**Kick-off: DIY quadcopter for firmware testing, 250 class**

Students and hobbyists who write their own flight firmware need a small quadcopter that they can build, crash and mend themselves. We plan to sell 2,000 a year, for tethered and free flight in dry weather.

What it must do:

- Fit its storage box ready to fly: 320 × 360 mm over the turning propellers, 110 mm high.
- Weigh at most 800 g ready to fly, including a reprogrammable flight computer with nine-axis sensing, for which we allow 0.1 kg.
- Lift at least 2.5 times its weight on a pack at nominal voltage, and balance within 5 mm of the middle of its four motors.
- Take the packs that customers already own: four-cell lithium polymer, 14.8 V, 1.8 Ah, 90 × 35 × 31 mm, 0.2 kg, XT60 connector. Packs are charged on board and changed without tools.
- Take their usual radio receiver, 17 × 40 × 13 mm.
- Supply 710 W at 14.8 V to the drives.
- Take 65 N upward on a single foot in a bad landing, with no lasting bend.
- Let one finger, from above, stop all four motors. A low battery must warn the pilot but never drop the craft.
- Let the owner renew one crashed corner with hand tools and a soldering iron.

Cost: everything except motors, electronics and battery should come to less than 40 euros a set.

We are an ordinary model-aircraft firm. We have milling, printing, sheet cutting and a composites bench within reach, and regular suppliers of castings, mouldings, extrusions, turned parts, circuit boards, foam, textiles, springs and surface finishing.

**Design reasoning**

**Five newtons a corner**

I start at the mass limit. At 800 g the craft weighs 7.85 N, so 2.5 times its weight asks 4.9 N of each rotor. A 120 mm propeller at 23,000 rpm (383 turns a second) gives about 0.134 × 1.225 × 383² × 0.12⁴ = 5.0 N. The coefficient is my estimate, so thrust goes on the test list. A 102 mm propeller loses: thrust goes with the fourth power of diameter, and even at the motor's no-load speed of 26,600 rpm it gives only 3.5 N.

I estimate 0.044 N m to turn the propeller at that speed. A 2204 outrunner wound for 1,800 rpm/V gives 5.3 mN m an ampere, so it draws 0.044 / 0.0053 + 0.5 = 8.8 A. With 0.25 ohm in winding and controller, it settles at (14.8 − 2.2) × 1,800, about 23,000 rpm. On a freshly charged pack, at 16.8 V, this becomes 25,500 rpm and 10.6 A, inside a 12 A controller. A 2,300 rpm/V winding would draw about 17 A there and need a larger controller. The propeller clamps straight onto the motor's M5 stud, with no gearing. Clockwise motors have left-hand studs and nuts, so that drag tightens them.

The motors stand 162 by 202 mm apart. A square of the same diagonal, 183 mm a side, would bring the blades almost against the stop switch, which I drew at the edge of the body, and into the taped battery leads. The oblong leaves the switch's holder 8 mm clear of the blades, and the taped battery leads on the opposite side about 5 mm. No fuse protects these leads, and tape alone could let them go into the blades. So a 10 mm hook-and-loop strap also ties them to the deck's end, over the tape and close behind the connector. The connector itself is only taped; that it stays clear of the blades with its tape off is to be tested. The swept outline is 282 by 322 mm.

**A pack in the middle, a computer on top**

The pack is the heaviest single thing aboard. Slung under the body it would need legs 31 mm longer for the same clearance, and its soft pouches would meet the first stone. So it lies on the main deck, in a 35 mm bay under a light top deck. On its squeezed foam pads it reaches 33 mm, which leaves room for a 1.2 mm strap. It slides in from one end against an upright panel with its face at x = 40. That stop puts the pack's middle at x = −5, opposite the flight computer at x = 52.

The computer stands on the top deck on 9 mm of foam, which keeps the rotors' shaking from its sensors. The flight board hangs face down in a tray, with the sensor board stacked below it. The height adds up to 91 mm, so the box allows this stacking. Speed controllers and the power board go under the main deck in a 10 mm compartment, closed by a vented cover 8.5 mm above the floor.

**Corners that bend and come off**

One plate for body and arms would have fewer joints, but a crash would then scrap all of it. I make four separate arms, each held to the main deck by three M3 screws. One outline serves all four corners, two of them turned over.

A leg stands 17.5 mm inboard of each motor. The deck's edge runs square across the arm, 59.7 mm further in. At 65 N the worst place is the inner end of the arm's two slots, 39 mm from the leg, where 13.7 mm of metal is left: 65 × 39 / (13.7 × 3.04² / 6) = 120 MPa. At the deck's edge it is 112 MPa. 7075-T6 yields near 500 MPa, so there is a factor of four. Cut from the deck's 1.9 mm sheet, the arm would see 307 MPa, too close for a load that crashes will exceed.

Carbon laminate would save about 55 g over arms and deck. It costs several times as much as aluminium sheet, though, and it snaps where 7075 bends. The cost aim decides: arms and main deck are laser-cut 7075-T6, tumbled and black anodised, with no tooling. The top deck, cover and panels carry 20 N at most and are routed from phenolic laminate.

Standoffs and legs are turned from 5 mm 6061-T6 bar. The tray (polycarbonate), switch holder (ABS), feet (TPE) and propellers (glass-filled nylon, one tool for each hand) have shapes that flat sheet can't give. At 2,000 sets a year their small moulds pay.

**Stopping 48 amperes with one finger**

710 W at 14.8 V is 48 A. The pack gives 63 A, the XT60 carries 60 A, and two 30 A fuses side by side protect the power board. A rocker small enough for this craft carries 10 A. So it only switches the gates of two transistors in the power board's return, which cut all four drives 0.1 s after it opens. The rocker carries 14 mA. The power board is still drawn bare: fuses, transistors and delay have to be laid out, and the cut tested. The rocker stands on a holder 24.5 mm high, above the wiring.

A low pack must cut nothing. A sense wire takes its voltage to the flight board, which sounds a buzzer from 3.5 V a cell. A ready-made cell alarm, 40 by 25 by 11 mm, hangs under the top deck beside the pack, on the balance plug, and sounds by itself. It is made for up to eight cells, so its four spare pins are cut off: the first of them would strike the plug's end wall.

The main leads loop round the end of the deck into the compartment. Phase wires run under each arm and up through a 9 by 8 mm hole to the motor. Four signal leads and the sense wire end in one keyed ten-pole plug, 7.6 by 17.7 mm, which passes the deck's 10 by 20 mm window with its wires on. Only one controller feeds 5 V to the computer.

**Putting it together**

The arm screws hang in the main deck as pilots. Arms go on from below, then hexagon spacers as nuts. Switch holder, standoffs, legs, feet and motors follow. The cover is loaded with its boards on the bench and screwed to the spacers. Then come panels, top deck, pack and strap, cell alarm, receiver, computer and switch. PVC tape holds down the computer and the loose leads, and the second strap goes round the battery leads. Propellers go on last.

**Against the brief**

- Outline and height: met, 282 × 322 mm inside 320 × 360, and 91 mm inside 110.
- Mass: a first rough sum, with carbon plates, gives 620 g. Added up piece by piece, with aluminium plates and the wiring, it comes to about 700 g, inside 800 g. That counts the computer's boards bare; its whole 0.1 kg on top would make 800 g. To be weighed.
- Computer: room and support for 0.1 kg are met. The boards are drawn bare, so the nine-axis sensor and programming port have to be laid out, then tested.
- Lift: 20 N against 6.9 N is 2.9 times, but at 800 g only about 2.5; to be tested.
- Balance: about 1 mm off by estimate, with bare boards. Each 10 g of components on them shifts it 0.7 mm, so the pack's stop has to be placed again for their real mass; to be tested.
- Pack: fits, 35 mm wide between posts 37.6 mm apart, and charges in place. It changes without tools, so that is met, but tape and both straps must be opened, the alarm unplugged and the receiver lifted off its hook-and-loop. I accept this, since the decks, posts and stop panel block the pack's other ways out.
- Receiver: its 17 × 40 × 13 mm fit at the end of the main deck, 0.5 mm from the switch's holder. Met.
- 710 W: the bought parts' ratings just cover it, since it takes the controllers to their full 12 A each. These propellers draw about 35 A in all at 14.8 V. Heating of the power board and leads is to be tested.
- 65 N on one foot: arm at 120 MPa and leg at 9 MPa hold; the leg's 6061-T6 yields at 240 MPa or more. The main deck's bending and the squeeze of the soft foot are to be tested.
- One-finger stop: missed. Even with the cut proved, its place isn't safe: the rocker's rim is only 6 mm outside a propeller's circle in plan, though 12 mm above the blades. The finger must come from straight above. The stop must move to the middle of the tray's top, about 45 mm from the nearest circles in plan. The drawn rocker is 28 mm high with its covered terminals, so a flatter switch must take its place, within the box's spare 19 mm. That switch, its housing among the tapes on the tray, and a plug in its wires, so that the computer still lifts off, have to be worked out.
- Low-pack warning: not shown yet. The cell alarm reads every cell, needs no firmware and cuts nothing, but how well it is heard over the rotors is to be tested. The controllers must come with their own low-voltage cut-off disabled, or they could drop the craft. The sense wire alone would miss the need: the owner's firmware must sound its buzzer, which is to be tested, and unfinished firmware may stay silent. It also reads the whole pack, so a single weak cell would show only on the charger. The balance plug comes off the alarm for charging and storage, as the alarm slowly drains the pack, and the owner must put it back before flight.
- Renewing a corner: met, though the bottom cover must come off first, since it hides each arm's innermost screw, and some other screws need an angled key between the decks. The phase wires pass a closed hole, so they must be unsoldered.
- Tethered flight: no tether point is in the model yet; its place and pull have to be worked out.
- Cost: not costed; suppliers' prices must be summed against the 40 euros before release. Untooled flat parts, one arm outline, aluminium instead of carbon, and tape in place of brackets serve it.

**A finger near the blades**

The stop's new place isn't yet in the model that follows. Until it is, the craft can't be released.

design.py (build123d, millimetres) builds the pieces and their assembly, and ends with product, the parts list, where each made piece names the folder of its shop programs. Its other words: bodies: what moves as one, the first standing still; joins: how the copies of a body hold; joints: a tree, each at 0 in the pose drawn; holds_by: the pair that keeps a setting, or hand, or load; cables: drawn only; order: each copy with the way it comes from, and how far; show: about six seconds of the product at work; in_place: wound, tied or threaded where it sits; yearly: how many are made in a year; spec: the ratings, loads, sizes and flows of such a product; drives: what moves each axis; tools: tool points with their payload; balances: it walks, flies, swims or balances. Part 1 of 2:

FILE: design.py
import math

from build123d import *


UP = (Align.CENTER, Align.CENTER, Align.MIN)
DOWN = (Align.CENTER, Align.CENTER, Align.MAX)
SIDES = (-1, 1)

# ---------------------------------------------------------------- layout
MOTOR_X, MOTOR_Y = 81, 101
SWEEP = 25  # of each arm, from the cross direction
CORNERS = [(-1, -1), (-1, 1), (1, 1), (1, -1)]  # rotors 1 to 4; 1 and 3 turn clockwise
BLADE_ANGLES = [17, 101, -9, -3]
BELL_ANGLES = [31, 60, 80, 16]
M3, M3_CLEAR, M3_PITCH = 3, 3.2, 0.5
M25, M25_CLEAR, M25_PITCH = 2.5, 2.7, 0.45

# ---------------------------------------------------------------- frame
SOLE, LEG_L = 2, 18
ARM_T, MAIN_T = 3.04, 1.9  # 3 and 2, in the nearest stock gauges
DECK_T, BAY = 2, 35
COVER_T, COMPARTMENT = 1.5, 10
ARM_Z = SOLE + LEG_L
DECK_Z = ARM_Z + ARM_T
DECK_TOP = DECK_Z + MAIN_T
TOP_Z = DECK_TOP + BAY
TOP_TOP = TOP_Z + DECK_T
COVER_TOP = ARM_Z - COMPARTMENT
COVER_Z = COVER_TOP - COVER_T

# An arm is measured from its motor: u outward, v toward the nearer end of the body.
HEAD_TIP, HEAD_TIP_R = 16.5, 4
HEAD_CORNER, HEAD_CORNER_R = (7.5, 13), 2
BARB = (-11.5, 14.2)
NOTCH, NOTCH_R = (-9.5, 10.9), 1.5
WAIST = (-38, 8)
SHOULDER = (-78, 11.8)
ROOT_U, ROOT_V = -97, 7
ROOT_CORNER, ROOT_R = (-90, 13.3), 3
INNER_V, INNER_BEND_U = -10.8, -28
ARM_BOLTS = [(-83.5, 7), (-83.5, -5.5)]
ARM_POST = (-90.5, -5.5)
ARM_SLOT_U, ARM_SLOT_V, ARM_SLOT = -48, (4, -5), (20, 3)
WIRE_HOLE_U, WIRE_HOLE, WIRE_HOLE_R = -27.5, (9, 8), 2
LEG_U = -17.5
MOTOR_HOLES = (16, 19)  # standard foot of a 22 mm motor
CLIP_HOLE = 7

DECK_RED, DECK_WHITE = -93, 116
DECK_END_HALF, DECK_HALF, DECK_R = 26, 33.5, 4
DECK_SHOULDER_X, DECK_FLARE_X, DECK_POINT = 59, 33.5, (37, 36.3)
SIDE_SLOT, SIDE_SLOT_Y = (22, 3), 27.5
STRAP_SLOT, STRAP_X = (20, 3), 22  # for the 16 mm battery strap
AIR_WINDOW, AIR_WINDOW_X = (16, 22), (-22, 0, 22)
LEAD_WINDOW, LEAD_WINDOW_X = (10, 20), 50  # passes the harness plug
BRACE_X, BRACE_HALF, BRACE_Y = 69.5, 11, (0.8, 11.5)
END_SLOT, END_SLOT_X, END_SLOT_Y = (20, 3), -75, (4.5, 19)
WINDOW_R, POINT_R = 3, 1.5
TAIL_POST_X = 95.5

TOP_RED, TOP_WHITE, TOP_HALF, TOP_R = -43, 101, 26.5, 5
TOP_SLOT, TOP_SLOT_X, TOP_SLOT_Y = (37, 3), -9.5, 21
TOP_HOLE, TOP_HOLE_AT = 6, (11, 12)
DIAMOND, DIAMOND_X = (30, 20), (1, 53)
TOP_WINDOW, TOP_WINDOW_X = (12, 12), -26
SPARE_HOLE = (89, 18.5)
PLUG_WINDOW = (10, 24)

COVER_END, COVER_HALF, COVER_R = 57, 23, 3
EAR_X, EAR_HALF, EAR_HOLE = 20, 32.5, (24, 28.5)
COVER_LOBE_X, COVER_LOBE_END, COVER_CORNER_Y = 36.5, 45, 25
VENT, VENT_X = (18, 3), 34

PANEL_X, PANEL_W, PANEL_R = 96, 36, 1
TAB_W, TAB_L, TAB_Y, TAB_PLAY, TAB_RELIEF = 6, 1.7, 10, 0.2, 2.6
PANEL_WINDOW = (20, 20)  # for a board camera's lens

POST_D, POST_EDGE = 5, 0.3
POST_THREAD, POST_DRILL, POST_DRILL_DEPTH = 8, 2.5, 9.5
SPIGOT_D, SPIGOT_L, NECK_D, NECK_L = 3.6, 3, 3, 1.5
FOOT_D, FOOT_R = 6, 1
FOOT_GRIP, FOOT_PLAY = 0.25, 0.15
SPACER_D, SPACER_AF = 6, 5.5

# ---------------------------------------------------------------- motor 2204 and propeller
MOTOR_D, MOTOR_H = 27, 16.5
BASE_D, BASE_H, BASE_FLOOR, BASE_WALL = 24.6, 5.5, 3.5, 1
TUBE_D, TUBE_BORE = 9, 5.6
BEARING_D, BEARING_W, BEARING_Z = 7, 3, (2, 9.5)  # size 683
RACE_IN, RACE_OUT, BALL_D, BALLS = 4.2, 5.8, 1.2, 7
SHAFT_D, SHAFT_Z = 3, (0.2, 21)
GROOVE_D, CLIP_D, CLIP_T, WASHER_D, WASHER_T = 2.3, 6, 0.6, 4.6, 0.5  # E-clip DIN 6799
STATOR_D, STATOR_H, STATOR_Z, YOKE_D = 22, 4, 7.5, 11.4
TEETH, TOOTH_W, SHOE_T, SLOT_GAP = 12, 1.5, 0.7, 1.4
COIL_W, COIL_H, COIL_R = 3.1, 7.4, (6, 10)
LEAD_STUB_X, LEAD_Z = -10, 4.5
RING_T, RING_Z = 0.75, (6, 13)
MAGNETS, MAGNET_ARC, MAGNET_H, AIR_GAP = 14, 21, 5, 0.25
SEAT_D, STUD_D, STUD_PITCH, STUD_L = 11, 5, 0.8, 12  # M5, left-handed on the clockwise motors
BELL_WINDOWS, BELL_WINDOW_R, BELL_WINDOW_ARC = 3, (6.2, 11.4), 52
BELL_HOLE_D, BELL_HOLE_R = 4, 9.3

HUB_D, HUB_H, HUB_BORE, HUB_DRAFT = 11, 7, 5.1, 0.1
BLADE_EDGE, CAMBER = 0.6, 0.035
# radius, leading edge (across, high), trailing edge (across, high), thickness
# The sections' centres lie near one radial line, so that the blade's own pull hardly bends its root: 30 MPa there at 25,500 rpm.
BLADE = [(3, 3.2, 4.7, -3.3, 3.7, 4.1), (6, 5.1, 5.8, -5.2, 2.7, 3.6), (10, 6.6, 7.6, -7.3, 1.2, 2.8), (14, 7.8, 9.1, -8.7, 0.3, 2.3), (18, 8.3, 9.6, -8.9, 0.4, 2),
         (24, 8.2, 9.2, -7.9, 1.4, 1.7), (31, 7.4, 8.3, -6.8, 2.8, 1.5), (39, 6.3, 7.5, -5.9, 3.8, 1.3), (47, 5.2, 7.1, -5.1, 4.6, 1.2), (53, 4.3, 6.9, -4.6, 5.1, 1.1),
         (57.5, 3.6, 6.8, -4.4, 5.4, 1), (60, 2.3, 6.7, -4.1, 5.6, 1)]
NUT_FLANGE_D, NUT_LIP, NUT_FLANGE_H, NUT_D, NUT_H = 11, 1, 1.7, 9.6, 12
NUT_STRAIGHT, NUT_TIP_R = 4.5, 2.8
NUT_DRILL, NUT_THREAD = 4.2, STUD_L - HUB_H + 3 * STUD_PITCH  # the tap's whole lead lies beyond the stud
NUT_DRILL_DEPTH = NUT_THREAD + 1.5 * STUD_PITCH
TOMMY_D, TOMMY_Z = 1.5, 9.6
SPOT_FACE_D, SPOT_FACE_X = 2, 2.6  # a flat in the dome, on which the cross hole's drill starts square

# ---------------------------------------------------------------- electrics
PAD_T, PAD_R = 1, 1
BOARD_T, BOARD_R = 1.6, 3
PITCH, PIN, PIN_HOLE, PIN_OUT, PIN_TAIL = 2.54, 0.64, 1, 6, 3  # 0.1 inch headers
BAR_H, SOCKET_H, CONTACT = 2.5, 8.5, 0.6  # a contact grips its pin
SERVO_PLUG, SERVO_KEY = (7.7, 2.5, 14), 0.8  # JR pattern: two chamfered corners are its key
SHROUD_H, SHROUD_WALL, PLUG_PLAY = 9, 1.2, 0.1
BOX_HEADER, BOX_KEY = (8.9, 20.3), 4  # DIN 41651, 2 x 5 poles
STACK_KEY = 4  # this pin of each stacking strip is drawn out, and its socket plugged

ESC, ESC_X, ESC_Y, ESC_SKIN = (25, 20, 7), 35.5, 10.5, 0.4
ESC_BOARD_Z, ESC_BOARD_T = 3, 1.2
ESC_PAD = (23, 6)
POWER_BOARD, POWER_HOLES, POWER_LIFT = 38, 30.5, 2  # standard 30.5 stack
FEED_X, FEED_PLUS_Y, FEED_MINUS_Y, FEED_HOLE = 14, 3.2, 8.4, 1.5
INLET_X, INLET_Y, INLET_HOLE = -4, 4, 2.6
GATE_X, GATE_Y, GATE_HOLE = 2.5, 16, 0.9
SENSE_AT = (17, 0)
POWER_Z = COVER_TOP + POWER_LIFT

BATTERY, BATTERY_X, BATTERY_SKIN, BATTERY_END, CELLS, CELL_R = (90, 35, 31), -5, 0.3, 4, 4, 2
BATTERY_PAD, PAD_SQUEEZE = (84, 4, 3), 1  # squeezed by the strap
BATTERY_Z = DECK_TOP + BATTERY_PAD[2] - PAD_SQUEEZE
STRAP_W, STRAP_T, STRAP_LAP = 16, 1.2, 24
STOP_X = BATTERY_X + (BATTERY[0] + DECK_T) / 2  # a second upright panel ends the pack's bay where the craft balances
BALANCE_PLUG, BALANCE_AT, BALANCE_PITCH = (7.5, 5.5, 15), (-15.5, 41.5), 2.5  # JST-XH, 5 poles
ALARM, ALARM_SIDE, ALARM_PINS = (40, 11, 25), 1.4, 5  # its row of pins stands near one side; four spare ones are cut off, clear of the plug's end
ALARM_PAD, ALARM_PAD_AT = (17, 6), (18.5, -22.5)
ALARM_Z = TOP_Z - PAD_T - ALARM[2]
XT_W, XT_H, XT_CHAMFER, XT_PINS = 15.6, 8.1, 2.6, 7.2  # XT60
XT_PLUG_L, XT_SOCKET_L, XT_NOSE, XT_PIN_D, XT_GRIP, XT_CUP_L = 16, 8, 7.5, 3.5, 0.04, 4
XT_GRIP_PAD, XT_GRIP_X, XT_RIBS = (9.5, 0.8, 4.5), 1, 4
XT_AT, XT_HEADING, XT_RISE, XT_ROLL = (-62, -25, 54.3), 22, 36, 42
SLEEVE_D, SLEEVE_L = 5, 6

RECEIVER, RECEIVER_AT, RECEIVER_WALL = (17, 40, 13), (-84, -2), 1
RECEIVER_PAD = (15, 36)
RECEIVER_Z = DECK_TOP + 2 * PAD_T
PORTS, PORT_Y, PORT_X = 10, 4.7, 1.5

SWITCH_X, SWITCH_Y = -69.3, 27
SWITCH_RIM, SWITCH_BODY = (21, 15, 2), (18.9, 12.7, 12.5)
SWITCH_TILT, SWITCH_TAB, SWITCH_TAB_X = 10, (0.8, 4.8, 7.5), (-7, 0)  # end tab and middle tab
BOOT, BOOT_TUBE_D, BOOT_TUBE_END, BOOT_TUBE_Z = (19, 7, 10), 5.4, 21, -16
BOOT_WALL, BOOT_WAY = 0.8, 2  # the end tab's lead has a way under the middle tab
BOOT_WAY_END, BOOT_WAY_Z = BOOT[0] / 2 - BOOT_WALL, BOOT_WALL - SWITCH_BODY[2] - BOOT[2]
# The switch's holder is measured from the switch's axis, on the main deck.
HOLDER_L, HOLDER_Y, HOLDER_H, HOLDER_WALL, HOLDER_R = 23, (-8.5, 5.5), 24.5, 1.8, 2.4
HOLDER_FLOOR, HOLDER_PLAY = HOLDER_H - BOOT[2], 0.2
HOLDER_SCREW, HOLDER_BOSS_D, HOLDER_PILOT, TONGUE_X = (8, -5), 6, 2.5, (-9, 2)
TAPPING_D, TAPPING_L, TAPPING_HEAD = 2.9, 9.5, (5.5, 2.4)

TRAY, TRAY_X, TRAY_WALL, TRAY_R, TRAY_EDGE_R = (86, 58, 14), 51.5, 2, 4, 3
DRAFT, SHUT_OFF = 1, 3
BOSS_D, BOSS_H, BOSS_R = 7.6, 2.8, 0.6
RECESS_D, RECESS_H = 5.4, 1.6
STACK_X, STACK_HOLE_X, STACK_HOLE_Y = 52.75, 20.25, 23.3
STACK_GAP, STACK_AF = 12, 5  # the standoffs seat 1 mm before the stacking strips would
CUSHION = (46, 34, 9)
SENSOR_BOARD = (50, 53)
FLIGHT_BOARD, FLIGHT_X = (81, 53), 51
SENSOR_Z = TOP_TOP + CUSHION[2]
FLIGHT_Z = SENSOR_Z + BOARD_T + STACK_GAP  # its component side, which faces down
TRAY_TOP = FLIGHT_Z + BOARD_T + BOSS_H + TRAY_WALL
TRAY_Z = TRAY_TOP - TRAY[2]
STACK_PINS = 8
OUTPUT_X, OUTPUT_Y, OUTPUT_COLUMNS = 86, 5, 5
INPUT_AT = (17, -12)
RADIO, RADIO_AT, RADIO_END = (15, 29, 1.2), (19, -1.5), 3

TAPE_W, TAPE_T = 19, 0.2
BAND_X = (19, 73.5)
TAPE_TUCK = 6
SIDE_TAPE_X = (-19.5, STRAP_X - STRAP_W / 2 - 0.5)
ARM_TAPE_U = {-1: (-70, -43), 1: (-76, -55)}
STICKER_D, STICKER_T, STICKER_AT = 8, 0.1, (-36, -3.5)


# ================================================================ helpers
def on_arm(corner, u, v, z=0):
    """A place on the arm of that corner."""
    s, c = math.sin(math.radians(SWEEP)), math.cos(math.radians(SWEEP))
    return (corner[0] * (MOTOR_X + u * s + v * c), corner[1] * (MOTOR_Y + u * c - v * s), z)


def arm_heading(corner):
    return math.degrees(math.atan2(corner[1] * math.cos(math.radians(SWEEP)), corner[0] * math.sin(math.radians(SWEEP))))


def along(place, way):
    return [round(v, 4) for v in (place * Pos(*way)).position - place.position]


def spot(place, *at):
    return (place * Pos(*at)).position


def both_sides(half):
    """An outline that is symmetric about the x axis, from its far half."""
    return half + [(x, -y) for x, y in reversed(half) if y]


def near(sketch, *points):
    return [sketch.vertices().sort_by_distance((x, y, 0))[0] for x, y in points]


def pin_places(count, rows=1):
    return [((n - (count - 1) / 2) * PITCH, (r - (rows - 1) / 2) * PITCH) for n in range(count) for r in range(rows)]


BOLTS = [on_arm(c, *b)[:2] for c in CORNERS for b in ARM_BOLTS]
ARM_POSTS = [on_arm(c, *ARM_POST)[:2] for c in CORNERS]
POST_Y = abs(ARM_POSTS[0][1])
TAIL_POSTS = [(TAIL_POST_X, s * POST_Y) for s in SIDES]
POSTS = ARM_POSTS + TAIL_POSTS
HOLDER_BOLT = (SWITCH_X + HOLDER_SCREW[0], SWITCH_Y + HOLDER_SCREW[1])
POWER_SCREWS = [(i * POWER_HOLES / 2, j * POWER_HOLES / 2) for i, j in CORNERS]
STACK_SCREWS = [(STACK_X + i * STACK_HOLE_X, j * STACK_HOLE_Y) for i, j in CORNERS]
MOTOR_SCREWS = [(MOTOR_HOLES[k % 2] / 2 * math.cos(math.radians(45 + 90 * k)), MOTOR_HOLES[k % 2] / 2 * math.sin(math.radians(45 + 90 * k))) for k in range(4)]


# ================================================================ frame
def tab_slots():
    with BuildSketch() as slots:
        with Locations(*[(x, s * TAB_Y) for x in (PANEL_X, STOP_X) for s in SIDES]):
            SlotCenterToCenter(TAB_W + TAB_PLAY, DECK_T + TAB_PLAY, rotation=90)
    return slots.sketch


def make_main_deck():
    half = [(DECK_RED, DECK_END_HALF), (-DECK_SHOULDER_X, DECK_END_HALF), (-DECK_POINT[0], DECK_POINT[1]), (-DECK_FLARE_X, DECK_HALF),
            (DECK_FLARE_X, DECK_HALF), DECK_POINT, (DECK_SHOULDER_X, DECK_END_HALF), (DECK_WHITE, DECK_END_HALF)]
    slots = tab_slots()
    with BuildSketch() as brace:
        for s in SIDES:
            Polygon(*[(BRACE_X - BRACE_HALF, s * BRACE_Y[1]), (BRACE_X, s * BRACE_Y[0]), (BRACE_X + BRACE_HALF, s * BRACE_Y[1])][::s], align=None)
        fillet(brace.vertices(), POINT_R)
    with BuildPart() as deck:
        with BuildSketch() as plan:
            Polygon(*both_sides(half)[::-1], align=None)
            fillet(near(plan, *both_sides([half[0], half[1], half[-2], half[-1]])), DECK_R)
            fillet(near(plan, *both_sides(half[2:6])), POINT_R)
            with Locations(*[(0, s * SIDE_SLOT_Y) for s in SIDES]):
                SlotOverall(*SIDE_SLOT, mode=Mode.SUBTRACT)
            with Locations(*[(STRAP_X, s * (BATTERY[1] + STRAP_SLOT[1]) / 2) for s in SIDES]):
                SlotOverall(*STRAP_SLOT, mode=Mode.SUBTRACT)
            with Locations(*[(END_SLOT_X, s * y) for s in SIDES for y in END_SLOT_Y]):
                SlotOverall(*END_SLOT, mode=Mode.SUBTRACT)
            with Locations(*[(x, 0) for x in AIR_WINDOW_X]):
                RectangleRounded(*AIR_WINDOW, WINDOW_R, mode=Mode.SUBTRACT)
            with Locations((LEAD_WINDOW_X, 0)):
                RectangleRounded(*LEAD_WINDOW, WINDOW_R, mode=Mode.SUBTRACT)
            add([brace.sketch, slots], mode=Mode.SUBTRACT)
        extrude(amount=MAIN_T)
        with Locations(*BOLTS, *POSTS, HOLDER_BOLT):
            Hole(M3_CLEAR / 2)
    return deck.part


def make_top_deck():
    slots = tab_slots()
    with BuildSketch() as diamond:
        Polygon((DIAMOND[0] / 2, 0), (0, DIAMOND[1] / 2), (-DIAMOND[0] / 2, 0), (0, -DIAMOND[1] / 2), align=None)
        fillet(diamond.vertices(), POINT_R)
    with BuildPart() as deck:
        with BuildSketch():
            with Locations(((TOP_RED + TOP_WHITE) / 2, 0)):
                RectangleRounded(TOP_WHITE - TOP_RED, 2 * TOP_HALF, TOP_R)
            with Locations(*[(TOP_SLOT_X, s * TOP_SLOT_Y) for s in SIDES]):
                SlotOverall(*TOP_SLOT, mode=Mode.SUBTRACT)
            with Locations(*[(x, 0) for x in DIAMOND_X]):
                add(diamond.sketch, mode=Mode.SUBTRACT)
            with Locations((TOP_WINDOW_X, 0)):
                RectangleRounded(*TOP_WINDOW, POINT_R, mode=Mode.SUBTRACT)
            with Locations((OUTPUT_X, 0)):
                RectangleRounded(*PLUG_WINDOW, WINDOW_R, mode=Mode.SUBTRACT)
            add(slots, mode=Mode.SUBTRACT)
        extrude(amount=DECK_T)
        with Locations(*POSTS, *both_sides([SPARE_HOLE])):
            Hole(M3_CLEAR / 2)
        with Locations(*both_sides([TOP_HOLE_AT])):
            Hole(TOP_HOLE / 2)
    return deck.part


def make_bottom_cover():
    half = [(-COVER_END, COVER_CORNER_Y), (-COVER_LOBE_END, EAR_HALF), (-COVER_LOBE_X, EAR_HALF), (-COVER_LOBE_X, COVER_HALF),
            (EAR_X, COVER_HALF), (EAR_X, EAR_HALF), (COVER_LOBE_END, EAR_HALF), (COVER_END, COVER_CORNER_Y)]
    with BuildPart() as cover:
        with BuildSketch() as plan:
            Polygon(*both_sides(half)[::-1], align=None)
            fillet(plan.vertices(), COVER_R)
            with Locations(*[(i * VENT_X, j * (ESC_Y + k * (ESC_PAD[1] + VENT[1] + PAD_T) / 2)) for i, j in CORNERS for k in SIDES]):
                SlotOverall(*VENT, mode=Mode.SUBTRACT)  # air for the speed controllers
        extrude(amount=COVER_T)
        with Locations(*BOLTS, *POWER_SCREWS, *both_sides([EAR_HOLE])):
            Hole(M3_CLEAR / 2)
    return cover.part


def make_arm():
    flip = lambda p: (p[0], -p[1])
    lip, floor, throat = (NOTCH[0], NOTCH[1] + NOTCH_R), (NOTCH[0] + NOTCH_R, NOTCH[1]), (NOTCH[0], NOTCH[1] - NOTCH_R)
    heel = (BARB[0], lip[1] + NOTCH_R / 2)
    with BuildPart() as arm:
        with BuildSketch() as plan:
            with BuildLine():
                Polyline(flip(lip), flip(heel), flip(BARB), flip(HEAD_CORNER), (HEAD_TIP, 0), HEAD_CORNER, BARB, heel, lip)
                ThreePointArc(lip, floor, throat)
                ThreePointArc(throat, WAIST, SHOULDER)
                Polyline(SHOULDER, ROOT_CORNER, (ROOT_U, ROOT_V), (ROOT_U, INNER_V), (INNER_BEND_U, INNER_V), flip(throat))
                ThreePointArc(flip(throat), flip(floor), flip(lip))
            make_face()
            fillet(near(plan, (HEAD_TIP, 0)), HEAD_TIP_R)
            fillet(near(plan, HEAD_CORNER, flip(HEAD_CORNER)), HEAD_CORNER_R)
            fillet(near(plan, ROOT_CORNER, (ROOT_U, ROOT_V), (ROOT_U, INNER_V)), ROOT_R)
            with Locations(*[(ARM_SLOT_U, v) for v in ARM_SLOT_V]):
                SlotOverall(*ARM_SLOT, mode=Mode.SUBTRACT)
            with Locations((WIRE_HOLE_U, 0)):
                RectangleRounded(*WIRE_HOLE, WIRE_HOLE_R, mode=Mode.SUBTRACT)
            with PolarLocations(sum(MOTOR_HOLES) / 4, 4, 45):
                SlotCenterToCenter((MOTOR_HOLES[1] - MOTOR_HOLES[0]) / 2, M3_CLEAR, mode=Mode.SUBTRACT)
        extrude(amount=ARM_T)
        Hole(CLIP_HOLE / 2)
        with Locations(*ARM_BOLTS, ARM_POST, (LEG_U, 0)):
            Hole(M3_CLEAR / 2)
    return arm.part


def make_upright_panel():
    with BuildPart() as panel:
        with BuildSketch():
            RectangleRounded(PANEL_W, BAY, PANEL_R)
            with Locations(*[(s * TAB_Y, 0) for s in SIDES]):
                RectangleRounded(TAB_W, BAY + 2 * TAB_L, PANEL_R / 4)
            with Locations(*[(i * TAB_Y + k * (TAB_W + TAB_RELIEF) / 2, j * BAY / 2) for i, j in CORNERS for k in SIDES]):
                Circle(TAB_RELIEF / 2, mode=Mode.SUBTRACT)  # lets the shoulders seat
            RectangleRounded(*PANEL_WINDOW, WINDOW_R, mode=Mode.SUBTRACT)
        extrude(amount=DECK_T)
    return panel.part


def make_standoff():
    with BuildPart() as post:
        Cylinder(POST_D / 2, BAY, align=UP)
        chamfer(post.edges().filter_by(GeomType.CIRCLE), POST_EDGE)
        with Locations((0, 0, BAY), Rot(180, 0, 0)):
            CounterBoreHole(POST_DRILL / 2, M3 / 2, POST_THREAD, POST_DRILL_DEPTH)
    return post.part


def make_leg():
    with BuildPart() as leg:
        with BuildSketch(Plane.XZ):
            Polygon((0, 0), (SPIGOT_D / 2 - POST_EDGE, 0), (SPIGOT_D / 2, POST_EDGE), (SPIGOT_D / 2, SPIGOT_L - NECK_L),
                    (NECK_D / 2, SPIGOT_L - NECK_L), (NECK_D / 2, SPIGOT_L), (POST_D / 2, SPIGOT_L),
                    (POST_D / 2, LEG_L - POST_EDGE), (POST_D / 2 - POST_EDGE, LEG_L), (0, LEG_L), align=None)
        revolve(axis=Axis.Z)
        with Locations((0, 0, LEG_L)):
            CounterBoreHole(POST_DRILL / 2, M3 / 2, POST_THREAD, POST_DRILL_DEPTH)
    return leg.part


def make_foot():
    height = SOLE + SPIGOT_L - FOOT_PLAY
    with BuildPart() as foot:
        Cone(FOOT_D / 2 - height * math.tan(math.radians(DRAFT)), FOOT_D / 2, height, align=UP)
        fillet(foot.faces().sort_by(Axis.Z)[0].edges(), FOOT_R)
        with Locations((0, 0, SOLE)):
            Cylinder((SPIGOT_D - FOOT_GRIP) / 2, SPIGOT_L - NECK_L + FOOT_PLAY, align=UP, mode=Mode.SUBTRACT)
            Cylinder(NECK_D / 2, height, align=UP, mode=Mode.SUBTRACT)  # the lip that catches behind the spigot's head
    return foot.part


# ================================================================ propeller and nut
def camber_line(row, hand):
    """Seven points from the trailing to the leading edge of one blade section, with the thickness at each."""
    r, lead_y, lead_z, trail_y, trail_z, thick = row
    steps = (0, 0.15, 0.35, 0.55, 0.75, 0.9, 1)
    fullness = (0, 0.42, 0.8, 1, 0.92, 0.56, 0)
    return [(Vector(r, hand * (trail_y + (lead_y - trail_y) * t), trail_z + (lead_z - trail_z) * t + 4 * CAMBER * (lead_y - trail_y) * t * (1 - t)),
             BLADE_EDGE + (thick - BLADE_EDGE) * f) for t, f in zip(steps, fullness)]


def blade_section(row, hand):
    line = camber_line(row, hand)
    back, face = ([p + Vector(0, 0, s * t / 2) for p, t in line] for s in (1, -1))
    steps = list(range(len(line)))
    return Wire([Edge.make_spline(back, parameters=steps), Edge.make_line(back[-1], face[-1]),
                 Edge.make_spline(face[::-1], parameters=steps), Edge.make_line(face[0], back[0])])


def propeller(hand):
    """Two blades of about 65 mm pitch; hand 1 turns anticlockwise, seen from above."""
    blade = Solid.make_loft([blade_section(row, hand) for row in BLADE])
    with BuildPart() as prop:
        with BuildSketch(Plane.XZ):
            Polygon((0, 0), (HUB_D / 2 - HUB_DRAFT, 0), (HUB_D / 2, HUB_H / 2), (HUB_D / 2 - HUB_DRAFT, HUB_H), (0, HUB_H), align=None)
        revolve(axis=Axis.Z)
        with PolarLocations(0, 2):
            add(blade)
        Hole(HUB_BORE / 2)  # on the M5 stud
    return prop.part


def make_propeller_ccw():
    return propeller(1)


def make_propeller_cw():
    return propeller(-1)


def dome():
    """The flank and the tip of the nut's dome, as arcs: the point where they meet, and the flank's radius."""
    rise, reach = NUT_H - NUT_TIP_R - NUT_STRAIGHT, NUT_D / 2 - NUT_TIP_R
    flank = (rise ** 2 + reach ** 2) / (2 * reach) + NUT_TIP_R
    angle = math.asin(rise / (flank - NUT_TIP_R))
    return (NUT_TIP_R * math.cos(angle), NUT_H - NUT_TIP_R + NUT_TIP_R * math.sin(angle)), flank


def make_propeller_nut():
    meet, flank = dome()
    with BuildPart() as nut:
        with BuildSketch(Plane.XZ):
            with BuildLine():
                Polyline((0, NUT_H), (0, 0), (NUT_FLANGE_D / 2, 0), (NUT_FLANGE_D / 2, NUT_LIP), (NUT_D / 2, NUT_FLANGE_H), (NUT_D / 2, NUT_STRAIGHT))
                RadiusArc((NUT_D / 2, NUT_STRAIGHT), meet, -flank)
                RadiusArc(meet, (0, NUT_H), -NUT_TIP_R)
            make_face()
        revolve(axis=Axis.Z)
        Cylinder(STUD_D / 2, NUT_THREAD, align=UP, mode=Mode.SUBTRACT)
        Cylinder(NUT_DRILL / 2, NUT_DRILL_DEPTH, align=UP, mode=Mode.SUBTRACT)
        with Locations((0, 0, TOMMY_Z)):
            Cylinder(TOMMY_D / 2, NUT_D, rotation=(0, 90, 0), mode=Mode.SUBTRACT)  # for a tommy bar
        with Locations((SPOT_FACE_X, 0, TOMMY_Z)):
            Cylinder(SPOT_FACE_D / 2, NUT_D / 2, rotation=(0, 90, 0), align=UP, mode=Mode.SUBTRACT)
    return nut.part


# ================================================================ motor, bought complete
def sector(inner, outer, arc):
    at = lambda r, a: (r * math.cos(math.radians(a)), r * math.sin(math.radians(a)))
    with BuildSketch() as shape:
        with BuildLine():
            for r in (inner, outer):
                ThreePointArc(at(r, -arc / 2), at(r, 0), at(r, arc / 2))
            for s in SIDES:
                Line(at(inner, s * arc / 2), at(outer, s * arc / 2))
        make_face()
    return shape.sketch


def ring(outer, inner, height):
    with BuildPart() as part:
        Cylinder(outer / 2, height, align=UP)
        Hole(inner / 2)
    return part.part


def make_motor_base():
    vent = sector(TUBE_D / 2 + 2, BASE_D / 2 - 2, 40)
    with BuildPart() as base:
        Cylinder(BASE_D / 2, BASE_H, align=UP)
        with Locations((0, 0, BASE_FLOOR)):
            Cylinder(BASE_D / 2 - BASE_WALL, BASE_H, align=UP, mode=Mode.SUBTRACT)
        with Locations((-BASE_D / 2, 0, BASE_FLOOR)):
            Box(4, 6, BASE_H, align=UP, mode=Mode.SUBTRACT)  # the phase leads leave here
        Cylinder(TUBE_D / 2, BEARING_Z[1] + BEARING_W, align=UP)
        Cylinder(TUBE_D / 2 + 0.8, STATOR_Z, align=UP)  # the stator's shoulder
        with BuildSketch():
            with PolarLocations(0, 4):
                add(vent)
        extrude(amount=BASE_FLOOR, mode=Mode.SUBTRACT)
        Hole(TUBE_BORE / 2)
        Cylinder(BEARING_D / 2, BEARING_Z[0] + BEARING_W, align=UP, mode=Mode.SUBTRACT)
        with Locations((0, 0, BEARING_Z[1])):
            Cylinder(BEARING_D / 2, BEARING_W, align=UP, mode=Mode.SUBTRACT)
        with Locations(*MOTOR_SCREWS):
            Cylinder(M3 / 2, BASE_FLOOR, align=UP, mode=Mode.SUBTRACT)
    return base.part


def make_motor_stator():
    with BuildPart() as stator:
        with BuildSketch(Plane.XY.offset(STATOR_Z)):
            Circle(STATOR_D / 2)
            Circle(STATOR_D / 2 - SHOE_T, mode=Mode.SUBTRACT)
            with PolarLocations(STATOR_D / 2, TEETH, 180 / TEETH):
                Rectangle(4 * SHOE_T, SLOT_GAP, mode=Mode.SUBTRACT)
            with PolarLocations((STATOR_D - SHOE_T) / 4, TEETH):
                Rectangle((STATOR_D - SHOE_T) / 2, TOOTH_W)
            Circle(YOKE_D / 2)
            Circle(TUBE_D / 2, mode=Mode.SUBTRACT)
        extrude(amount=STATOR_H)
    return stator.part


def make_motor_windings():
    middle = STATOR_Z + STATOR_H / 2
    with BuildPart() as coil:
        with BuildSketch(Plane.YZ.offset(COIL_R[0])):
            SlotOverall(COIL_H, COIL_W, rotation=90)
            Rectangle(TOOTH_W, STATOR_H, mode=Mode.SUBTRACT)
        extrude(amount=COIL_R[1] - COIL_R[0])
    with BuildPart() as windings:
        with Locations((0, 0, middle)), PolarLocations(0, TEETH):
            add(coil.part)
        with Locations((0, 0, middle - COIL_H / 2 - 0.3)):
            add(ring(2 * COIL_R[0] + 3, 2 * COIL_R[0] + 1, 1))  # the links between the coils
        with Locations((LEAD_STUB_X, 0, BASE_FLOOR + 0.2)):
            Box(3, 4.6, middle - COIL_H / 2 - BASE_FLOOR + 0.2, align=(Align.MIN, Align.CENTER, Align.MIN))  # the three phase ends
    return windings.part


def ball_track():
    return Solid.make_torus((SHAFT_D + BEARING_D) / 4, BALL_D / 2 + 0.02, Plane.XY.offset(BEARING_W / 2))


def make_bearing_outer_ring():
    with BuildPart() as outer:
        add(ring(BEARING_D, RACE_OUT, BEARING_W))
        with Locations((0, 0, 0.1), (0, 0, BEARING_W - 0.3)):
            add(ring(BEARING_D - 0.5, RACE_IN + 0.1, 0.2))  # shields
        add(ball_track(), mode=Mode.SUBTRACT)
    return outer.part


def make_bearing_inner_ring():
    with BuildPart() as inner:
        add(ring(RACE_IN, SHAFT_D, BEARING_W))
        add(ball_track(), mode=Mode.SUBTRACT)
    return inner.part


def make_bearing_balls():
    track = (SHAFT_D + BEARING_D) / 2
    with BuildPart() as balls:
        with Locations((0, 0, BEARING_W / 2 - 0.15)):
            add(ring(track + 0.4, track - 0.4, 0.3))  # cage
        with Locations((0, 0, BEARING_W / 2)), PolarLocations(track / 2, BALLS):
            Sphere(BALL_D / 2)
    return balls.part


def make_motor_bell():
    rim, top, bore = MOTOR_D / 2, RING_Z[1], MOTOR_D / 2 - RING_T
    window = sector(*BELL_WINDOW_R, BELL_WINDOW_ARC)
    window = fillet(window.vertices(), 1)
    with BuildPart() as bell:
        with BuildSketch(Plane.XZ):
            Polygon((SHAFT_D / 2, BEARING_Z[1] + BEARING_W), (RACE_IN / 2, BEARING_Z[1] + BEARING_W), (RACE_IN / 2, top), (SEAT_D / 2, top + 1.5), (bore - 1, top + 0.2),
                    (bore - 1, top - 1), (bore, top - 1), (bore, top), (rim, top), (bore, top + 0.9), (SEAT_D / 2, MOTOR_H - 0.5), (SEAT_D / 2, MOTOR_H), (STUD_D / 2, MOTOR_H),
                    (STUD_D / 2, MOTOR_H + STUD_L - 0.5), (STUD_D / 2 - 0.5, MOTOR_H + STUD_L), (0, MOTOR_H + STUD_L), (0, SHAFT_Z[1]), (SHAFT_D / 2, SHAFT_Z[1]), align=None)
        revolve(axis=Axis.Z)
        with BuildSketch(Plane.XY.offset(top)):
            with PolarLocations(0, BELL_WINDOWS):
                add(window)
            with PolarLocations(BELL_HOLE_R, BELL_WINDOWS, 180 / BELL_WINDOWS):
                Circle(BELL_HOLE_D / 2)
        extrude(amount=MOTOR_H - top, mode=Mode.SUBTRACT)
    return bell.part


def make_motor_flux_ring():
    return ring(MOTOR_D, MOTOR_D - 2 * RING_T, RING_Z[1] - RING_Z[0])


def make_motor_magnet():
    arc = sector(STATOR_D / 2 + AIR_GAP, MOTOR_D / 2 - RING_T, MAGNET_ARC)
    with BuildPart() as magnet:
        extrude(arc, amount=MAGNET_H, dir=(0, 0, 1))
    return magnet.part


def make_motor_shaft():
    with BuildPart() as shaft:
        with Locations((0, 0, SHAFT_Z[0])):
            Cylinder(SHAFT_D / 2, SHAFT_Z[1] - SHAFT_Z[0], align=UP)
        chamfer(shaft.edges().filter_by(GeomType.CIRCLE), 0.2)
        with Locations((0, 0, BEARING_Z[0] - WASHER_T - CLIP_T)):
            add(ring(SHAFT_D + 1, GROOVE_D, CLIP_T), mode=Mode.SUBTRACT)
    return shaft.part


def make_motor_washer():
    return ring(WASHER_D, SHAFT_D, WASHER_T)


def make_motor_clip():
    with BuildPart() as clip:
        with BuildSketch():
            Circle(CLIP_D / 2)
            Circle(GROOVE_D / 2, mode=Mode.SUBTRACT)
            Polygon((0, -0.9), (CLIP_D / 2, -1.5), (CLIP_D / 2, 1.5), (0, 0.9), align=None, mode=Mode.SUBTRACT)
        extrude(amount=CLIP_T)
    return clip.part


# ================================================================ boards and their tray
def on_flight_board(x, y):
    """The flight board hangs face down: a place on the craft, in the board's own coordinates."""
    return (x - FLIGHT_X, -y)


# the flight board's connectors: middle, pins in a row, rows
STACK_PORTS = [(on_flight_board(STACK_X, s * STACK_HOLE_Y), STACK_PINS, 1) for s in SIDES]
HARNESS_PORT = (on_flight_board(OUTPUT_X, OUTPUT_Y), 2, OUTPUT_COLUMNS)
SERVO_PORT = (on_flight_board(*INPUT_AT), 3, 1)
RADIO_PORT = (on_flight_board(*RADIO_AT), 4, 2)
# the sensor board's screws and connectors
SENSOR_SCREWS = [(x - STACK_X, y) for x, y in STACK_SCREWS]
SENSOR_PORTS = [((0, s * STACK_HOLE_Y), STACK_PINS, 1) for s in SIDES]
# the power board's pairs of wire holes, red lead first, and their diameter
INLET = ([(INLET_X, s * INLET_Y) for s in SIDES], INLET_HOLE)
FEEDS = [([(i * FEED_X, j * y) for y in (FEED_PLUS_Y, FEED_MINUS_Y)], FEED_HOLE) for i, j in CORNERS]
GATE = ([(-s * GATE_X, GATE_Y) for s in SIDES], GATE_HOLE)
SENSE = ([SENSE_AT], GATE_HOLE)


def circuit_board(size, screws, screw_d, ports=(), wires=()):
    with BuildPart() as board:
        with BuildSketch():
            RectangleRounded(*size, BOARD_R)
        extrude(amount=BOARD_T)
        with Locations(*screws):
            Hole(screw_d / 2)
        for at, count, rows in ports:
            with Locations(at), Locations(*pin_places(count, rows)):
                Hole(PIN_HOLE / 2)
        for places, d in wires:
            with Locations(*places):
                Hole(d / 2)
    return board.part


def make_flight_board():
    return circuit_board(FLIGHT_BOARD, [on_flight_board(*s) for s in STACK_SCREWS], M25_CLEAR, [*STACK_PORTS, HARNESS_PORT, SERVO_PORT, RADIO_PORT])


def make_sensor_board():
    return circuit_board(SENSOR_BOARD, SENSOR_SCREWS, M25_CLEAR, SENSOR_PORTS)


def make_power_board():
    return circuit_board((POWER_BOARD, POWER_BOARD), POWER_SCREWS, M3_CLEAR, wires=[INLET, *FEEDS, GATE, SENSE])


def tray_body(inset):
    """The tray's outside, or with inset its room. It runs on past the open end."""
    with BuildPart() as body:
        with BuildSketch():
            with Locations((-TRAY_R, 0)):
                RectangleRounded(TRAY[0] + 2 * TRAY_R - 2 * inset, TRAY[1] - 2 * inset, TRAY_R - inset)
        extrude(amount=TRAY[2] - inset, taper=DRAFT)
        fillet(body.faces().sort_by(Axis.Z)[-1].edges(), TRAY_EDGE_R - inset)
    return body.part


TRAY_MOUTH = Plane(origin=(-TRAY[0] / 2, 0, 0), z_dir=(1, 0, -math.tan(math.radians(SHUT_OFF))))
TRAY_SCREWS = [(x - TRAY_X, y) for x, y in STACK_SCREWS]


def make_tray():
    outside, room = tray_body(0), tray_body(TRAY_WALL)
    floor, root = TRAY[2] - TRAY_WALL, BOSS_D / 2 + BOSS_H * math.tan(math.radians(DRAFT))
    with BuildPart() as boss:
        with BuildSketch(Plane.XZ) as profile:
            Polygon((0, -BOSS_H), (BOSS_D / 2, -BOSS_H), (root, 0), (root + 1.2 * BOSS_R, 0), (root + 1.2 * BOSS_R, BOSS_R / 2), (0, BOSS_R / 2), align=None)
            fillet(near(profile, (root, 0)), BOSS_R)
        revolve(axis=Axis.Z)
    with BuildPart() as tray:
        add(outside)
        add(room, mode=Mode.SUBTRACT)
        with Locations(*[(x, y, floor) for x, y in TRAY_SCREWS]):
            add(boss.part)
        split(bisect_by=TRAY_MOUTH)
        with Locations(*[(x, y, TRAY[2]) for x, y in TRAY_SCREWS]):
            CounterBoreHole(M25_CLEAR / 2, RECESS_D / 2, RECESS_H, TRAY_WALL + BOSS_H)
    return tray.part


def pad(size, thickness=PAD_T):
    with BuildPart() as part:
        with BuildSketch():
            RectangleRounded(*size[:2], PAD_R)
        extrude(amount=thickness)
    return part.part


def make_board_cushion():
    return pad(CUSHION, CUSHION[2])


def make_controller_pad():
    return pad(ESC_PAD)


def make_battery_pad():
    return pad(BATTERY_PAD, BATTERY_PAD[2])


def make_receiver_pad():
    return pad(RECEIVER_PAD)


def holder_body():
    """The switch holder from above and outside: a pedestal, and on it a cup for the switch's boot with a notch for its wires."""
    cup = (BOOT[0] + HOLDER_PLAY, BOOT[1] + HOLDER_PLAY)
    with BuildPart() as body:
        with BuildSketch():
            with Locations((0, sum(HOLDER_Y) / 2)):
                RectangleRounded(HOLDER_L, HOLDER_Y[1] - HOLDER_Y[0], HOLDER_R)
        extrude(amount=HOLDER_H, taper=DRAFT)
        with BuildSketch(Plane.XY.offset(HOLDER_FLOOR)):
            with Locations((0, -cup[1] / 2 - HOLDER_WALL)):
                Rectangle(2 * HOLDER_L, HOLDER_L, align=(Align.CENTER, Align.MAX))
            RectangleRounded(*cup, HOLDER_PLAY)
        extrude(amount=BOOT[2], taper=-DRAFT, mode=Mode.SUBTRACT)
        with BuildSketch(Plane.XY.offset(HOLDER_H + SWITCH_BODY[2] + BOOT_TUBE_Z - BOOT_TUBE_D / 2 - HOLDER_PLAY)):
            with Locations((HOLDER_L / 2, 0)):
                Rectangle(HOLDER_L / 2, BOOT_TUBE_D + HOLDER_PLAY)
        extrude(amount=BOOT[2], taper=-DRAFT, mode=Mode.SUBTRACT)
    return body.part


def make_switch_holder():
    body, room = holder_body(), HOLDER_FLOOR - HOLDER_WALL
    with BuildPart() as core:
        with BuildSketch():
            with Locations((0, sum(HOLDER_Y) / 2)):
                RectangleRounded(HOLDER_L - 2 * HOLDER_WALL, HOLDER_Y[1] - HOLDER_Y[0] - 2 * HOLDER_WALL, 2 * BOSS_R)
        extrude(amount=room, taper=DRAFT)
        fillet(core.faces().sort_by(Axis.Z)[-1].edges(), BOSS_R)
    with BuildPart() as holder:
        add(body)
        add(core.part, mode=Mode.SUBTRACT)
        with Locations(HOLDER_SCREW):  # the screw's boss fills a corner
            Cone(HOLDER_BOSS_D / 2 - room * math.tan(math.radians(DRAFT)), HOLDER_BOSS_D / 2, room, align=UP)
            Cone(HOLDER_PILOT / 2, HOLDER_PILOT / 2 - room * math.tan(math.radians(DRAFT / 2)), room, align=UP, mode=Mode.SUBTRACT)
        with BuildSketch():  # a tongue in the deck's end slot places it
            with Locations((sum(TONGUE_X) / 2, END_SLOT_Y[1] - SWITCH_Y)):
                RectangleRounded(TONGUE_X[1] - TONGUE_X[0], END_SLOT[1] - 2 * HOLDER_PLAY, HOLDER_R - HOLDER_WALL)
        extrude(amount=-TAB_L, taper=SHUT_OFF)
    return holder.part


# ================================================================ bought electrics
def header_pins(places):
    with BuildPart() as pins:
        with Locations(*[(x, y, -PIN_TAIL) for x, y in places]):
            Box(PIN, PIN, PIN_TAIL + BAR_H + PIN_OUT, align=UP)
    return pins.part


def socket(count, rows, contacts):
    with BuildPart() as part:
        Box(count * PITCH, rows * PITCH, SOCKET_H, align=UP)
        with Locations(*contacts):
            Box(PIN, PIN, PIN_TAIL, align=DOWN)
            with Locations((0, 0, SOCKET_H)):
                Box(CONTACT, CONTACT, PIN_OUT + 0.5, align=DOWN, mode=Mode.SUBTRACT)
    return part.part


STACK_CONTACTS = [at for n, at in enumerate(pin_places(STACK_PINS)) if n != STACK_KEY]  # turned round, a pin meets the plugged socket


def make_stack_header():
    pins = header_pins(STACK_CONTACTS)
    with BuildPart() as header:
        Box(STACK_PINS * PITCH, PITCH, BAR_H, align=UP)
        add(pins)
    return header.part


def make_stack_socket():
    return socket(STACK_PINS, 1, STACK_CONTACTS)


def make_radio_socket():
    return socket(*RADIO_PORT[1:], pin_places(*RADIO_PORT[1:]))


def servo_outline(play=0):
    with BuildSketch() as outline:
        Rectangle(SERVO_PLUG[0] + 2 * play, SERVO_PLUG[1] + 2 * play)
        chamfer(outline.vertices().group_by(Axis.Y)[-1], SERVO_KEY + play / 2)
    return outline.sketch


def make_servo_header():
    pins, mouth = header_pins(pin_places(*SERVO_PORT[1:])), Pos(0, 0, BAR_H) * servo_outline(PLUG_PLAY)
    with BuildPart() as header:
        Box(SERVO_PLUG[0] + 2 * SHROUD_WALL, SERVO_PLUG[1] + 2 * SHROUD_WALL, SHROUD_H, align=UP)
        extrude(mouth, amount=SHROUD_H, mode=Mode.SUBTRACT)
        add(pins)
    return header.part


def make_servo_plug():
    outline = servo_outline()
    with BuildPart() as plug:
        extrude(outline, amount=SERVO_PLUG[2])
        with Locations(*pin_places(*SERVO_PORT[1:])):
            Box(CONTACT, CONTACT, PIN_OUT + 0.5, align=UP, mode=Mode.SUBTRACT)
    return plug.part


def box_outline(play=0):
    """The room in the box header, with the slot for the plug's key; less the play, the plug."""
    with BuildSketch() as outline:
        Rectangle(*[size - 2 * SHROUD_WALL - 2 * play for size in BOX_HEADER])
        Rectangle(BOX_HEADER[0] / 2, BOX_KEY - 2 * play, align=(Align.MAX, Align.CENTER))
    return outline.sketch


def make_harness_header():
    pins, mouth = header_pins(pin_places(*HARNESS_PORT[1:])), Pos(0, 0, BAR_H) * box_outline()
    with BuildPart() as header:
        Box(*BOX_HEADER, SHROUD_H, align=UP)
        extrude(mouth, amount=SHROUD_H, mode=Mode.SUBTRACT)
        add(pins)
    return header.part


def make_harness_plug():
    outline = box_outline(PLUG_PLAY)
    with BuildPart() as plug:
        extrude(outline, amount=SERVO_PLUG[2])
        with Locations(*pin_places(*HARNESS_PORT[1:])):
            Box(CONTACT, CONTACT, PIN_OUT + 0.5, align=UP, mode=Mode.SUBTRACT)
    return plug.part


def make_radio_module():
    with BuildPart() as radio:
        Box(4 * PITCH, 2 * PITCH, BAR_H, align=UP)
        with Locations(*pin_places(*RADIO_PORT[1:])):
            Box(PIN, PIN, PIN_OUT, align=DOWN)
        with Locations((0, RADIO_END - RADIO[1] / 2, BAR_H)):
            Box(*RADIO, align=UP)
            with Locations((2, 1, RADIO[2])):
                Box(4, 4, 1, align=UP)  # transceiver
            with Locations((-4.5, 2, RADIO[2])):
                Box(4, 10, 3, align=UP)  # crystal
    return radio.part


def make_controller_board():
    length, width, top = ESC[0] - 1, ESC[1] - 2 * ESC_SKIN, ESC_BOARD_Z + ESC_BOARD_T
    with BuildPart() as board:
        with Locations((0, 0, ESC_BOARD_Z)):
            Box(length, width, ESC_BOARD_T, align=UP)
            with Locations((3, 0)):
                Box(7, 7, 1, align=DOWN)  # microcontroller
            with Locations((-6, -4.5), (-6, 4.5)):
                Box(6, 6, ESC_BOARD_Z - ESC_SKIN, align=DOWN)  # 5 V regulator and capacitor
        with Locations((0, 0, top)), GridLocations(7, 6, 2, 3):
            Box(6, 5, 1.2, align=UP)  # three half bridges
        with Locations((0, 0, top + 1.2)):
            Box(14, width - 3, ESC[2] - ESC_SKIN - top - 1.2, align=UP)  # heat spreader
    return board.part


def make_controller_sleeve():
    with BuildPart() as sleeve:
        with BuildSketch(Plane.YZ):
            with Locations((0, ESC[2] / 2)):
                RectangleRounded(ESC[1], ESC[2], 4 * ESC_SKIN)
                RectangleRounded(ESC[1] - 2 * ESC_SKIN, ESC[2] - 2 * ESC_SKIN, 3 * ESC_SKIN, mode=Mode.SUBTRACT)
        extrude(amount=ESC[0] / 2, both=True)
    return sleeve.part


CELL = (BATTERY[0] - BATTERY_END, BATTERY[1] - 2 * BATTERY_SKIN, (BATTERY[2] - 2 * BATTERY_SKIN) / CELLS)


def pack_section(skin=0):
    with BuildSketch() as section:
        with Locations((0, BATTERY[2] / 2)):
            with GridLocations(0, CELL[2], 1, CELLS):
                RectangleRounded(CELL[1] + 2 * skin, CELL[2] + 2 * skin, CELL_R + skin)
            Rectangle(CELL[1] - CELL_R + 2 * skin, (CELLS - 1) * CELL[2])
    return Plane.YZ * section.sketch


def make_battery_cell():
    with BuildPart() as cell:
        Box(*CELL, align=UP)
        fillet(cell.edges().filter_by(Axis.X), CELL_R)
    return cell.part


def make_battery_end():
    section = pack_section()
    with BuildPart() as end:  # the cells' tabs on their link board, under tape
        extrude(section, amount=BATTERY_END / 2, both=True)
    return end.part


def make_battery_sleeve():
    outside, inside = pack_section(BATTERY_SKIN), pack_section()
    with BuildPart() as sleeve:
        extrude(outside, amount=BATTERY[0] / 2, both=True)
        extrude(inside, amount=BATTERY[0] / 2, both=True, mode=Mode.SUBTRACT)
    return sleeve.part


def make_battery_strap():
    """Hook-and-loop strap round the pack and the main deck; its ends lap on the far side."""
    height, corner = BATTERY_Z + BATTERY[2] - DECK_Z, CELL_R + BATTERY_SKIN
    with BuildSketch() as held:
        Rectangle(BATTERY[1], height, align=(Align.CENTER, Align.MIN))
        fillet(held.vertices().group_by(Axis.Y)[-1], corner)
    with BuildPart() as strap:
        with BuildSketch(Plane.YZ):
            offset(held.sketch, amount=STRAP_T)
            add(held.sketch, mode=Mode.SUBTRACT)
            with Locations((BATTERY[1] / 2 + STRAP_T, height - corner)):
                Rectangle(STRAP_T, STRAP_LAP, align=(Align.MIN, Align.MAX))
        extrude(amount=STRAP_W / 2, both=True)
    return strap.part


def make_balance_plug():
    with BuildPart() as plug:
        Box(*BALANCE_PLUG)
        with Locations(*[(BALANCE_PLUG[0] / 2, -BALANCE_PLUG[1] / 2, (k - 2) * BALANCE_PITCH) for k in range(5)]):
            Box(5, 2, 1.2, mode=Mode.SUBTRACT)  # windows over the contacts
        with Locations(*[(BALANCE_PLUG[0] / 2, 0, (k - 2) * BALANCE_PITCH) for k in range(5)]):
            Box(PIN_OUT + 0.5, CONTACT, CONTACT, align=(Align.MAX, Align.CENTER, Align.CENTER), mode=Mode.SUBTRACT)
    return plug.part

def make_cell_alarm():
    """It stands on edge beside the pack; its five pins meet the balance plug."""
    with BuildPart() as alarm:
        with Locations((0, ALARM_SIDE, 0)):
            Box(*ALARM, align=(Align.MIN, Align.MAX, Align.MIN))
        with Locations(*[(x, ALARM_SIDE - ALARM[1], ALARM[2] / 2) for x in (12, 28)]):
            Cylinder(1.5, 2, rotation=(90, 0, 0), mode=Mode.SUBTRACT)  # the buzzers' sound holes
        with Locations(*[(0, 0, BALANCE_AT[1] + (k - 2) * BALANCE_PITCH - ALARM_Z) for k in range(ALARM_PINS)]):
            Box(PIN_OUT, PIN, PIN, align=(Align.MAX, Align.CENTER, Align.CENTER))
    return alarm.part


def make_alarm_pad():
    return pad(ALARM_PAD)


def xt_outline(inset=0):
    """Plus is the square side, at +x; minus is the chamfered side."""
    w, h, c = XT_W / 2 - inset, XT_H / 2 - inset, XT_CHAMFER - inset / 2
    with BuildSketch() as outline:
        Polygon((w, -h), (w, h), (c - w, h), (-w, h - c), (-w, c - h), (c - w, -h), align=None)
        fillet(outline.vertices(), 0.5)
    return outline.sketch


def make_xt60_socket():
    body, nose = xt_outline(), xt_outline(1)
    with BuildPart() as part:
        extrude(body, amount=-XT_SOCKET_L)
        extrude(nose, amount=XT_NOSE)
        with Locations(*[(s * XT_PINS / 2, 0) for s in SIDES]):
            Cylinder((XT_PIN_D - XT_GRIP) / 2, XT_NOSE, align=UP, mode=Mode.SUBTRACT)
            with Locations((0, 0, -XT_SOCKET_L)):
                Cylinder(2, XT_CUP_L, align=DOWN)  # solder cups
        with Locations(*[(XT_GRIP_X, s * XT_H / 2, -XT_SOCKET_L / 2) for s in SIDES]):
            Box(*XT_GRIP_PAD, mode=Mode.SUBTRACT)  # finger grips
        with Locations(*[(XT_GRIP_X, 0, (k - (XT_RIBS - 1) / 2) * XT_GRIP_PAD[2] / (XT_RIBS + 0.5) - XT_SOCKET_L / 2) for k in range(XT_RIBS)]):
            Box(XT_GRIP_PAD[0] - 1, XT_H - 0.2, 0.5)  # and their ribs
    return part.part


def make_xt60_plug():
    body, mouth = xt_outline(), xt_outline(1)
    with BuildPart() as part:
        extrude(body, amount=XT_PLUG_L)
        extrude(mouth, amount=XT_NOSE + 0.5, mode=Mode.SUBTRACT)
        with Locations(*[(s * XT_PINS / 2, 0, 1) for s in SIDES]):
            Cylinder(XT_PIN_D / 2, XT_NOSE, align=UP)
            with Locations((0, 0, XT_PLUG_L - 1)):
                Cylinder(2, XT_CUP_L, align=UP)
        with Locations(*[(XT_GRIP_X, s * XT_H / 2, XT_PLUG_L - 4) for s in SIDES]):
            Box(*XT_GRIP_PAD, mode=Mode.SUBTRACT)
    return part.part


def make_lead_sleeve():
    return ring(SLEEVE_D, 4, SLEEVE_L)


def make_receiver_case():
    port = Pos(RECEIVER[0] / 2, PORT_Y, RECEIVER[2] / 2) * Rot(0, 90, 0) * servo_outline(PLUG_PLAY)
    with BuildPart() as case:
        Box(*RECEIVER, align=UP)
        fillet(case.edges().filter_by(Axis.Z), 1.5)
        with Locations((0, 0, RECEIVER_WALL)):
            Box(*[size - 2 * RECEIVER_WALL for size in RECEIVER], align=UP, mode=Mode.SUBTRACT)
        for y, _ in pin_places(PORTS):  # a row of keyed ports
            extrude(Pos(0, y) * port, amount=2 * RECEIVER_WALL, both=True, mode=Mode.SUBTRACT)
    return case.part


def make_receiver_board():
    with BuildPart() as board:
        with Locations((0, 0, RECEIVER_WALL)):
            Box(RECEIVER[0] - 2 * RECEIVER_WALL, RECEIVER[1] - 2 * RECEIVER_WALL, 1.2, align=UP)
            with Locations((0, -14.5, 1.2)):
                Box(12, 7, 2.5, align=UP)  # radio under its can
            with Locations((PORT_X - BAR_H / 2, PORT_Y, 1.2)):
                Box(BAR_H, PORTS * PITCH, 9, align=UP)
        with Locations(*[(PORT_X + PIN_OUT / 2, PORT_Y + y, RECEIVER[2] / 2 + z) for y, z in pin_places(PORTS, 3)]):
            Box(PIN_OUT, PIN, PIN)
    return board.part


def switch_tabs():
    with BuildPart() as tabs:
        with Locations(*[(x, 0, -SWITCH_BODY[2]) for x in SWITCH_TAB_X]):
            Box(*SWITCH_TAB, align=DOWN)
    return tabs.part


def make_switch_housing():
    tabs = switch_tabs()
    with BuildPart() as housing:
        Box(*SWITCH_RIM, align=UP)
        fillet(housing.edges().filter_by(Axis.Z), 1)
        chamfer(housing.faces().sort_by(Axis.Z)[-1].edges(), 0.5)
        Box(*SWITCH_BODY, align=DOWN)
        with BuildSketch(Plane.XZ):  # snap wedges
            end = SWITCH_BODY[0] / 2 - 0.05
            Polygon((end, -0.8), (end, -8), (end + 0.75, -2.9), align=None)
            mirror(about=Plane.YZ)
        extrude(amount=2.9, both=True)
        with Locations((0, 0, -4.6)):
            Box(SWITCH_BODY[0] - 2, SWITCH_BODY[1] - 1.4, SWITCH_RIM[0], align=UP, mode=Mode.SUBTRACT)
        with Locations((0, 0, SWITCH_RIM[2] / 2)):
            Cylinder(0.65, SWITCH_BODY[1] - 0.5, rotation=(90, 0, 0), mode=Mode.SUBTRACT)
        add(tabs)
    return housing.part


def make_switch_rocker():
    reach, hollow = SWITCH_BODY[0] / 2 - 1.15, 22
    with BuildPart() as rocker:
        with BuildSketch(Plane.XZ):
            Circle(reach)
            with Locations((0, hollow + 1.6)):
                Circle(hollow, mode=Mode.SUBTRACT)
            with Locations((0, 2)):
                Rectangle(2 * reach, 8, mode=Mode.INTERSECT)
        extrude(amount=SWITCH_BODY[1] / 2 - 0.85, both=True)
        Cylinder(0.6, SWITCH_BODY[1] - 0.6, rotation=(90, 0, 0))
    return rocker.part


def make_switch_boot():
    tabs = switch_tabs()
    with BuildPart() as boot:  # heat-shrink over the tabs and their wires
        with Locations((0, 0, -SWITCH_BODY[2])):
            Box(*BOOT, align=DOWN)
        fillet(boot.edges().filter_by(Axis.X), 2)
        with BuildSketch(Plane.YZ.offset(BOOT[0] / 2)):
            with Locations((0, BOOT_TUBE_Z)):
                Circle(BOOT_TUBE_D / 2)
                Circle(BOOT_TUBE_D / 2 - BOOT_WALL, mode=Mode.SUBTRACT)
        extrude(amount=BOOT_TUBE_END - BOOT[0] / 2)
        with Locations((SWITCH_TAB_X[0], 0, BOOT_TUBE_Z)):
            Cylinder(BOOT_TUBE_D / 2 - BOOT_WALL, BOOT[0], rotation=(0, 90, 0), align=UP, mode=Mode.SUBTRACT)
            Box(BOOT_WAY_END - SWITCH_TAB_X[0], BOOT_WAY, BOOT_TUBE_Z - BOOT_WAY_Z, align=(Align.MIN, Align.CENTER, Align.MAX), mode=Mode.SUBTRACT)
        add(tabs, mode=Mode.SUBTRACT)
    return boot.part


# ================================================================ tape
def smooth_tape(points, radii):
    """The edge of a tape whose sticky side follows the points, clockwise round what it holds."""
    with BuildSketch() as edge:
        with BuildLine():
            FilletPolyline(*points, radius=radii)
            offset(amount=TAPE_T, side=Side.LEFT)
        make_face()
    return edge.sketch


def outer_side(points, thick):
    """The outer side of a tape, from the points (y, z) of its sticky side, clockwise."""
    line = [Vector(y, z) for y, z in points]
    ways = [(b - a).normalized() for a, b in zip(line, line[1:])]
    normals = [Vector(-w.Y, w.X) for w in (ways[0], *ways, ways[-1])]
    return [p + (m + n) * (thick / (1 + m.dot(n))) for p, m, n in zip(line, normals, normals[1:])]
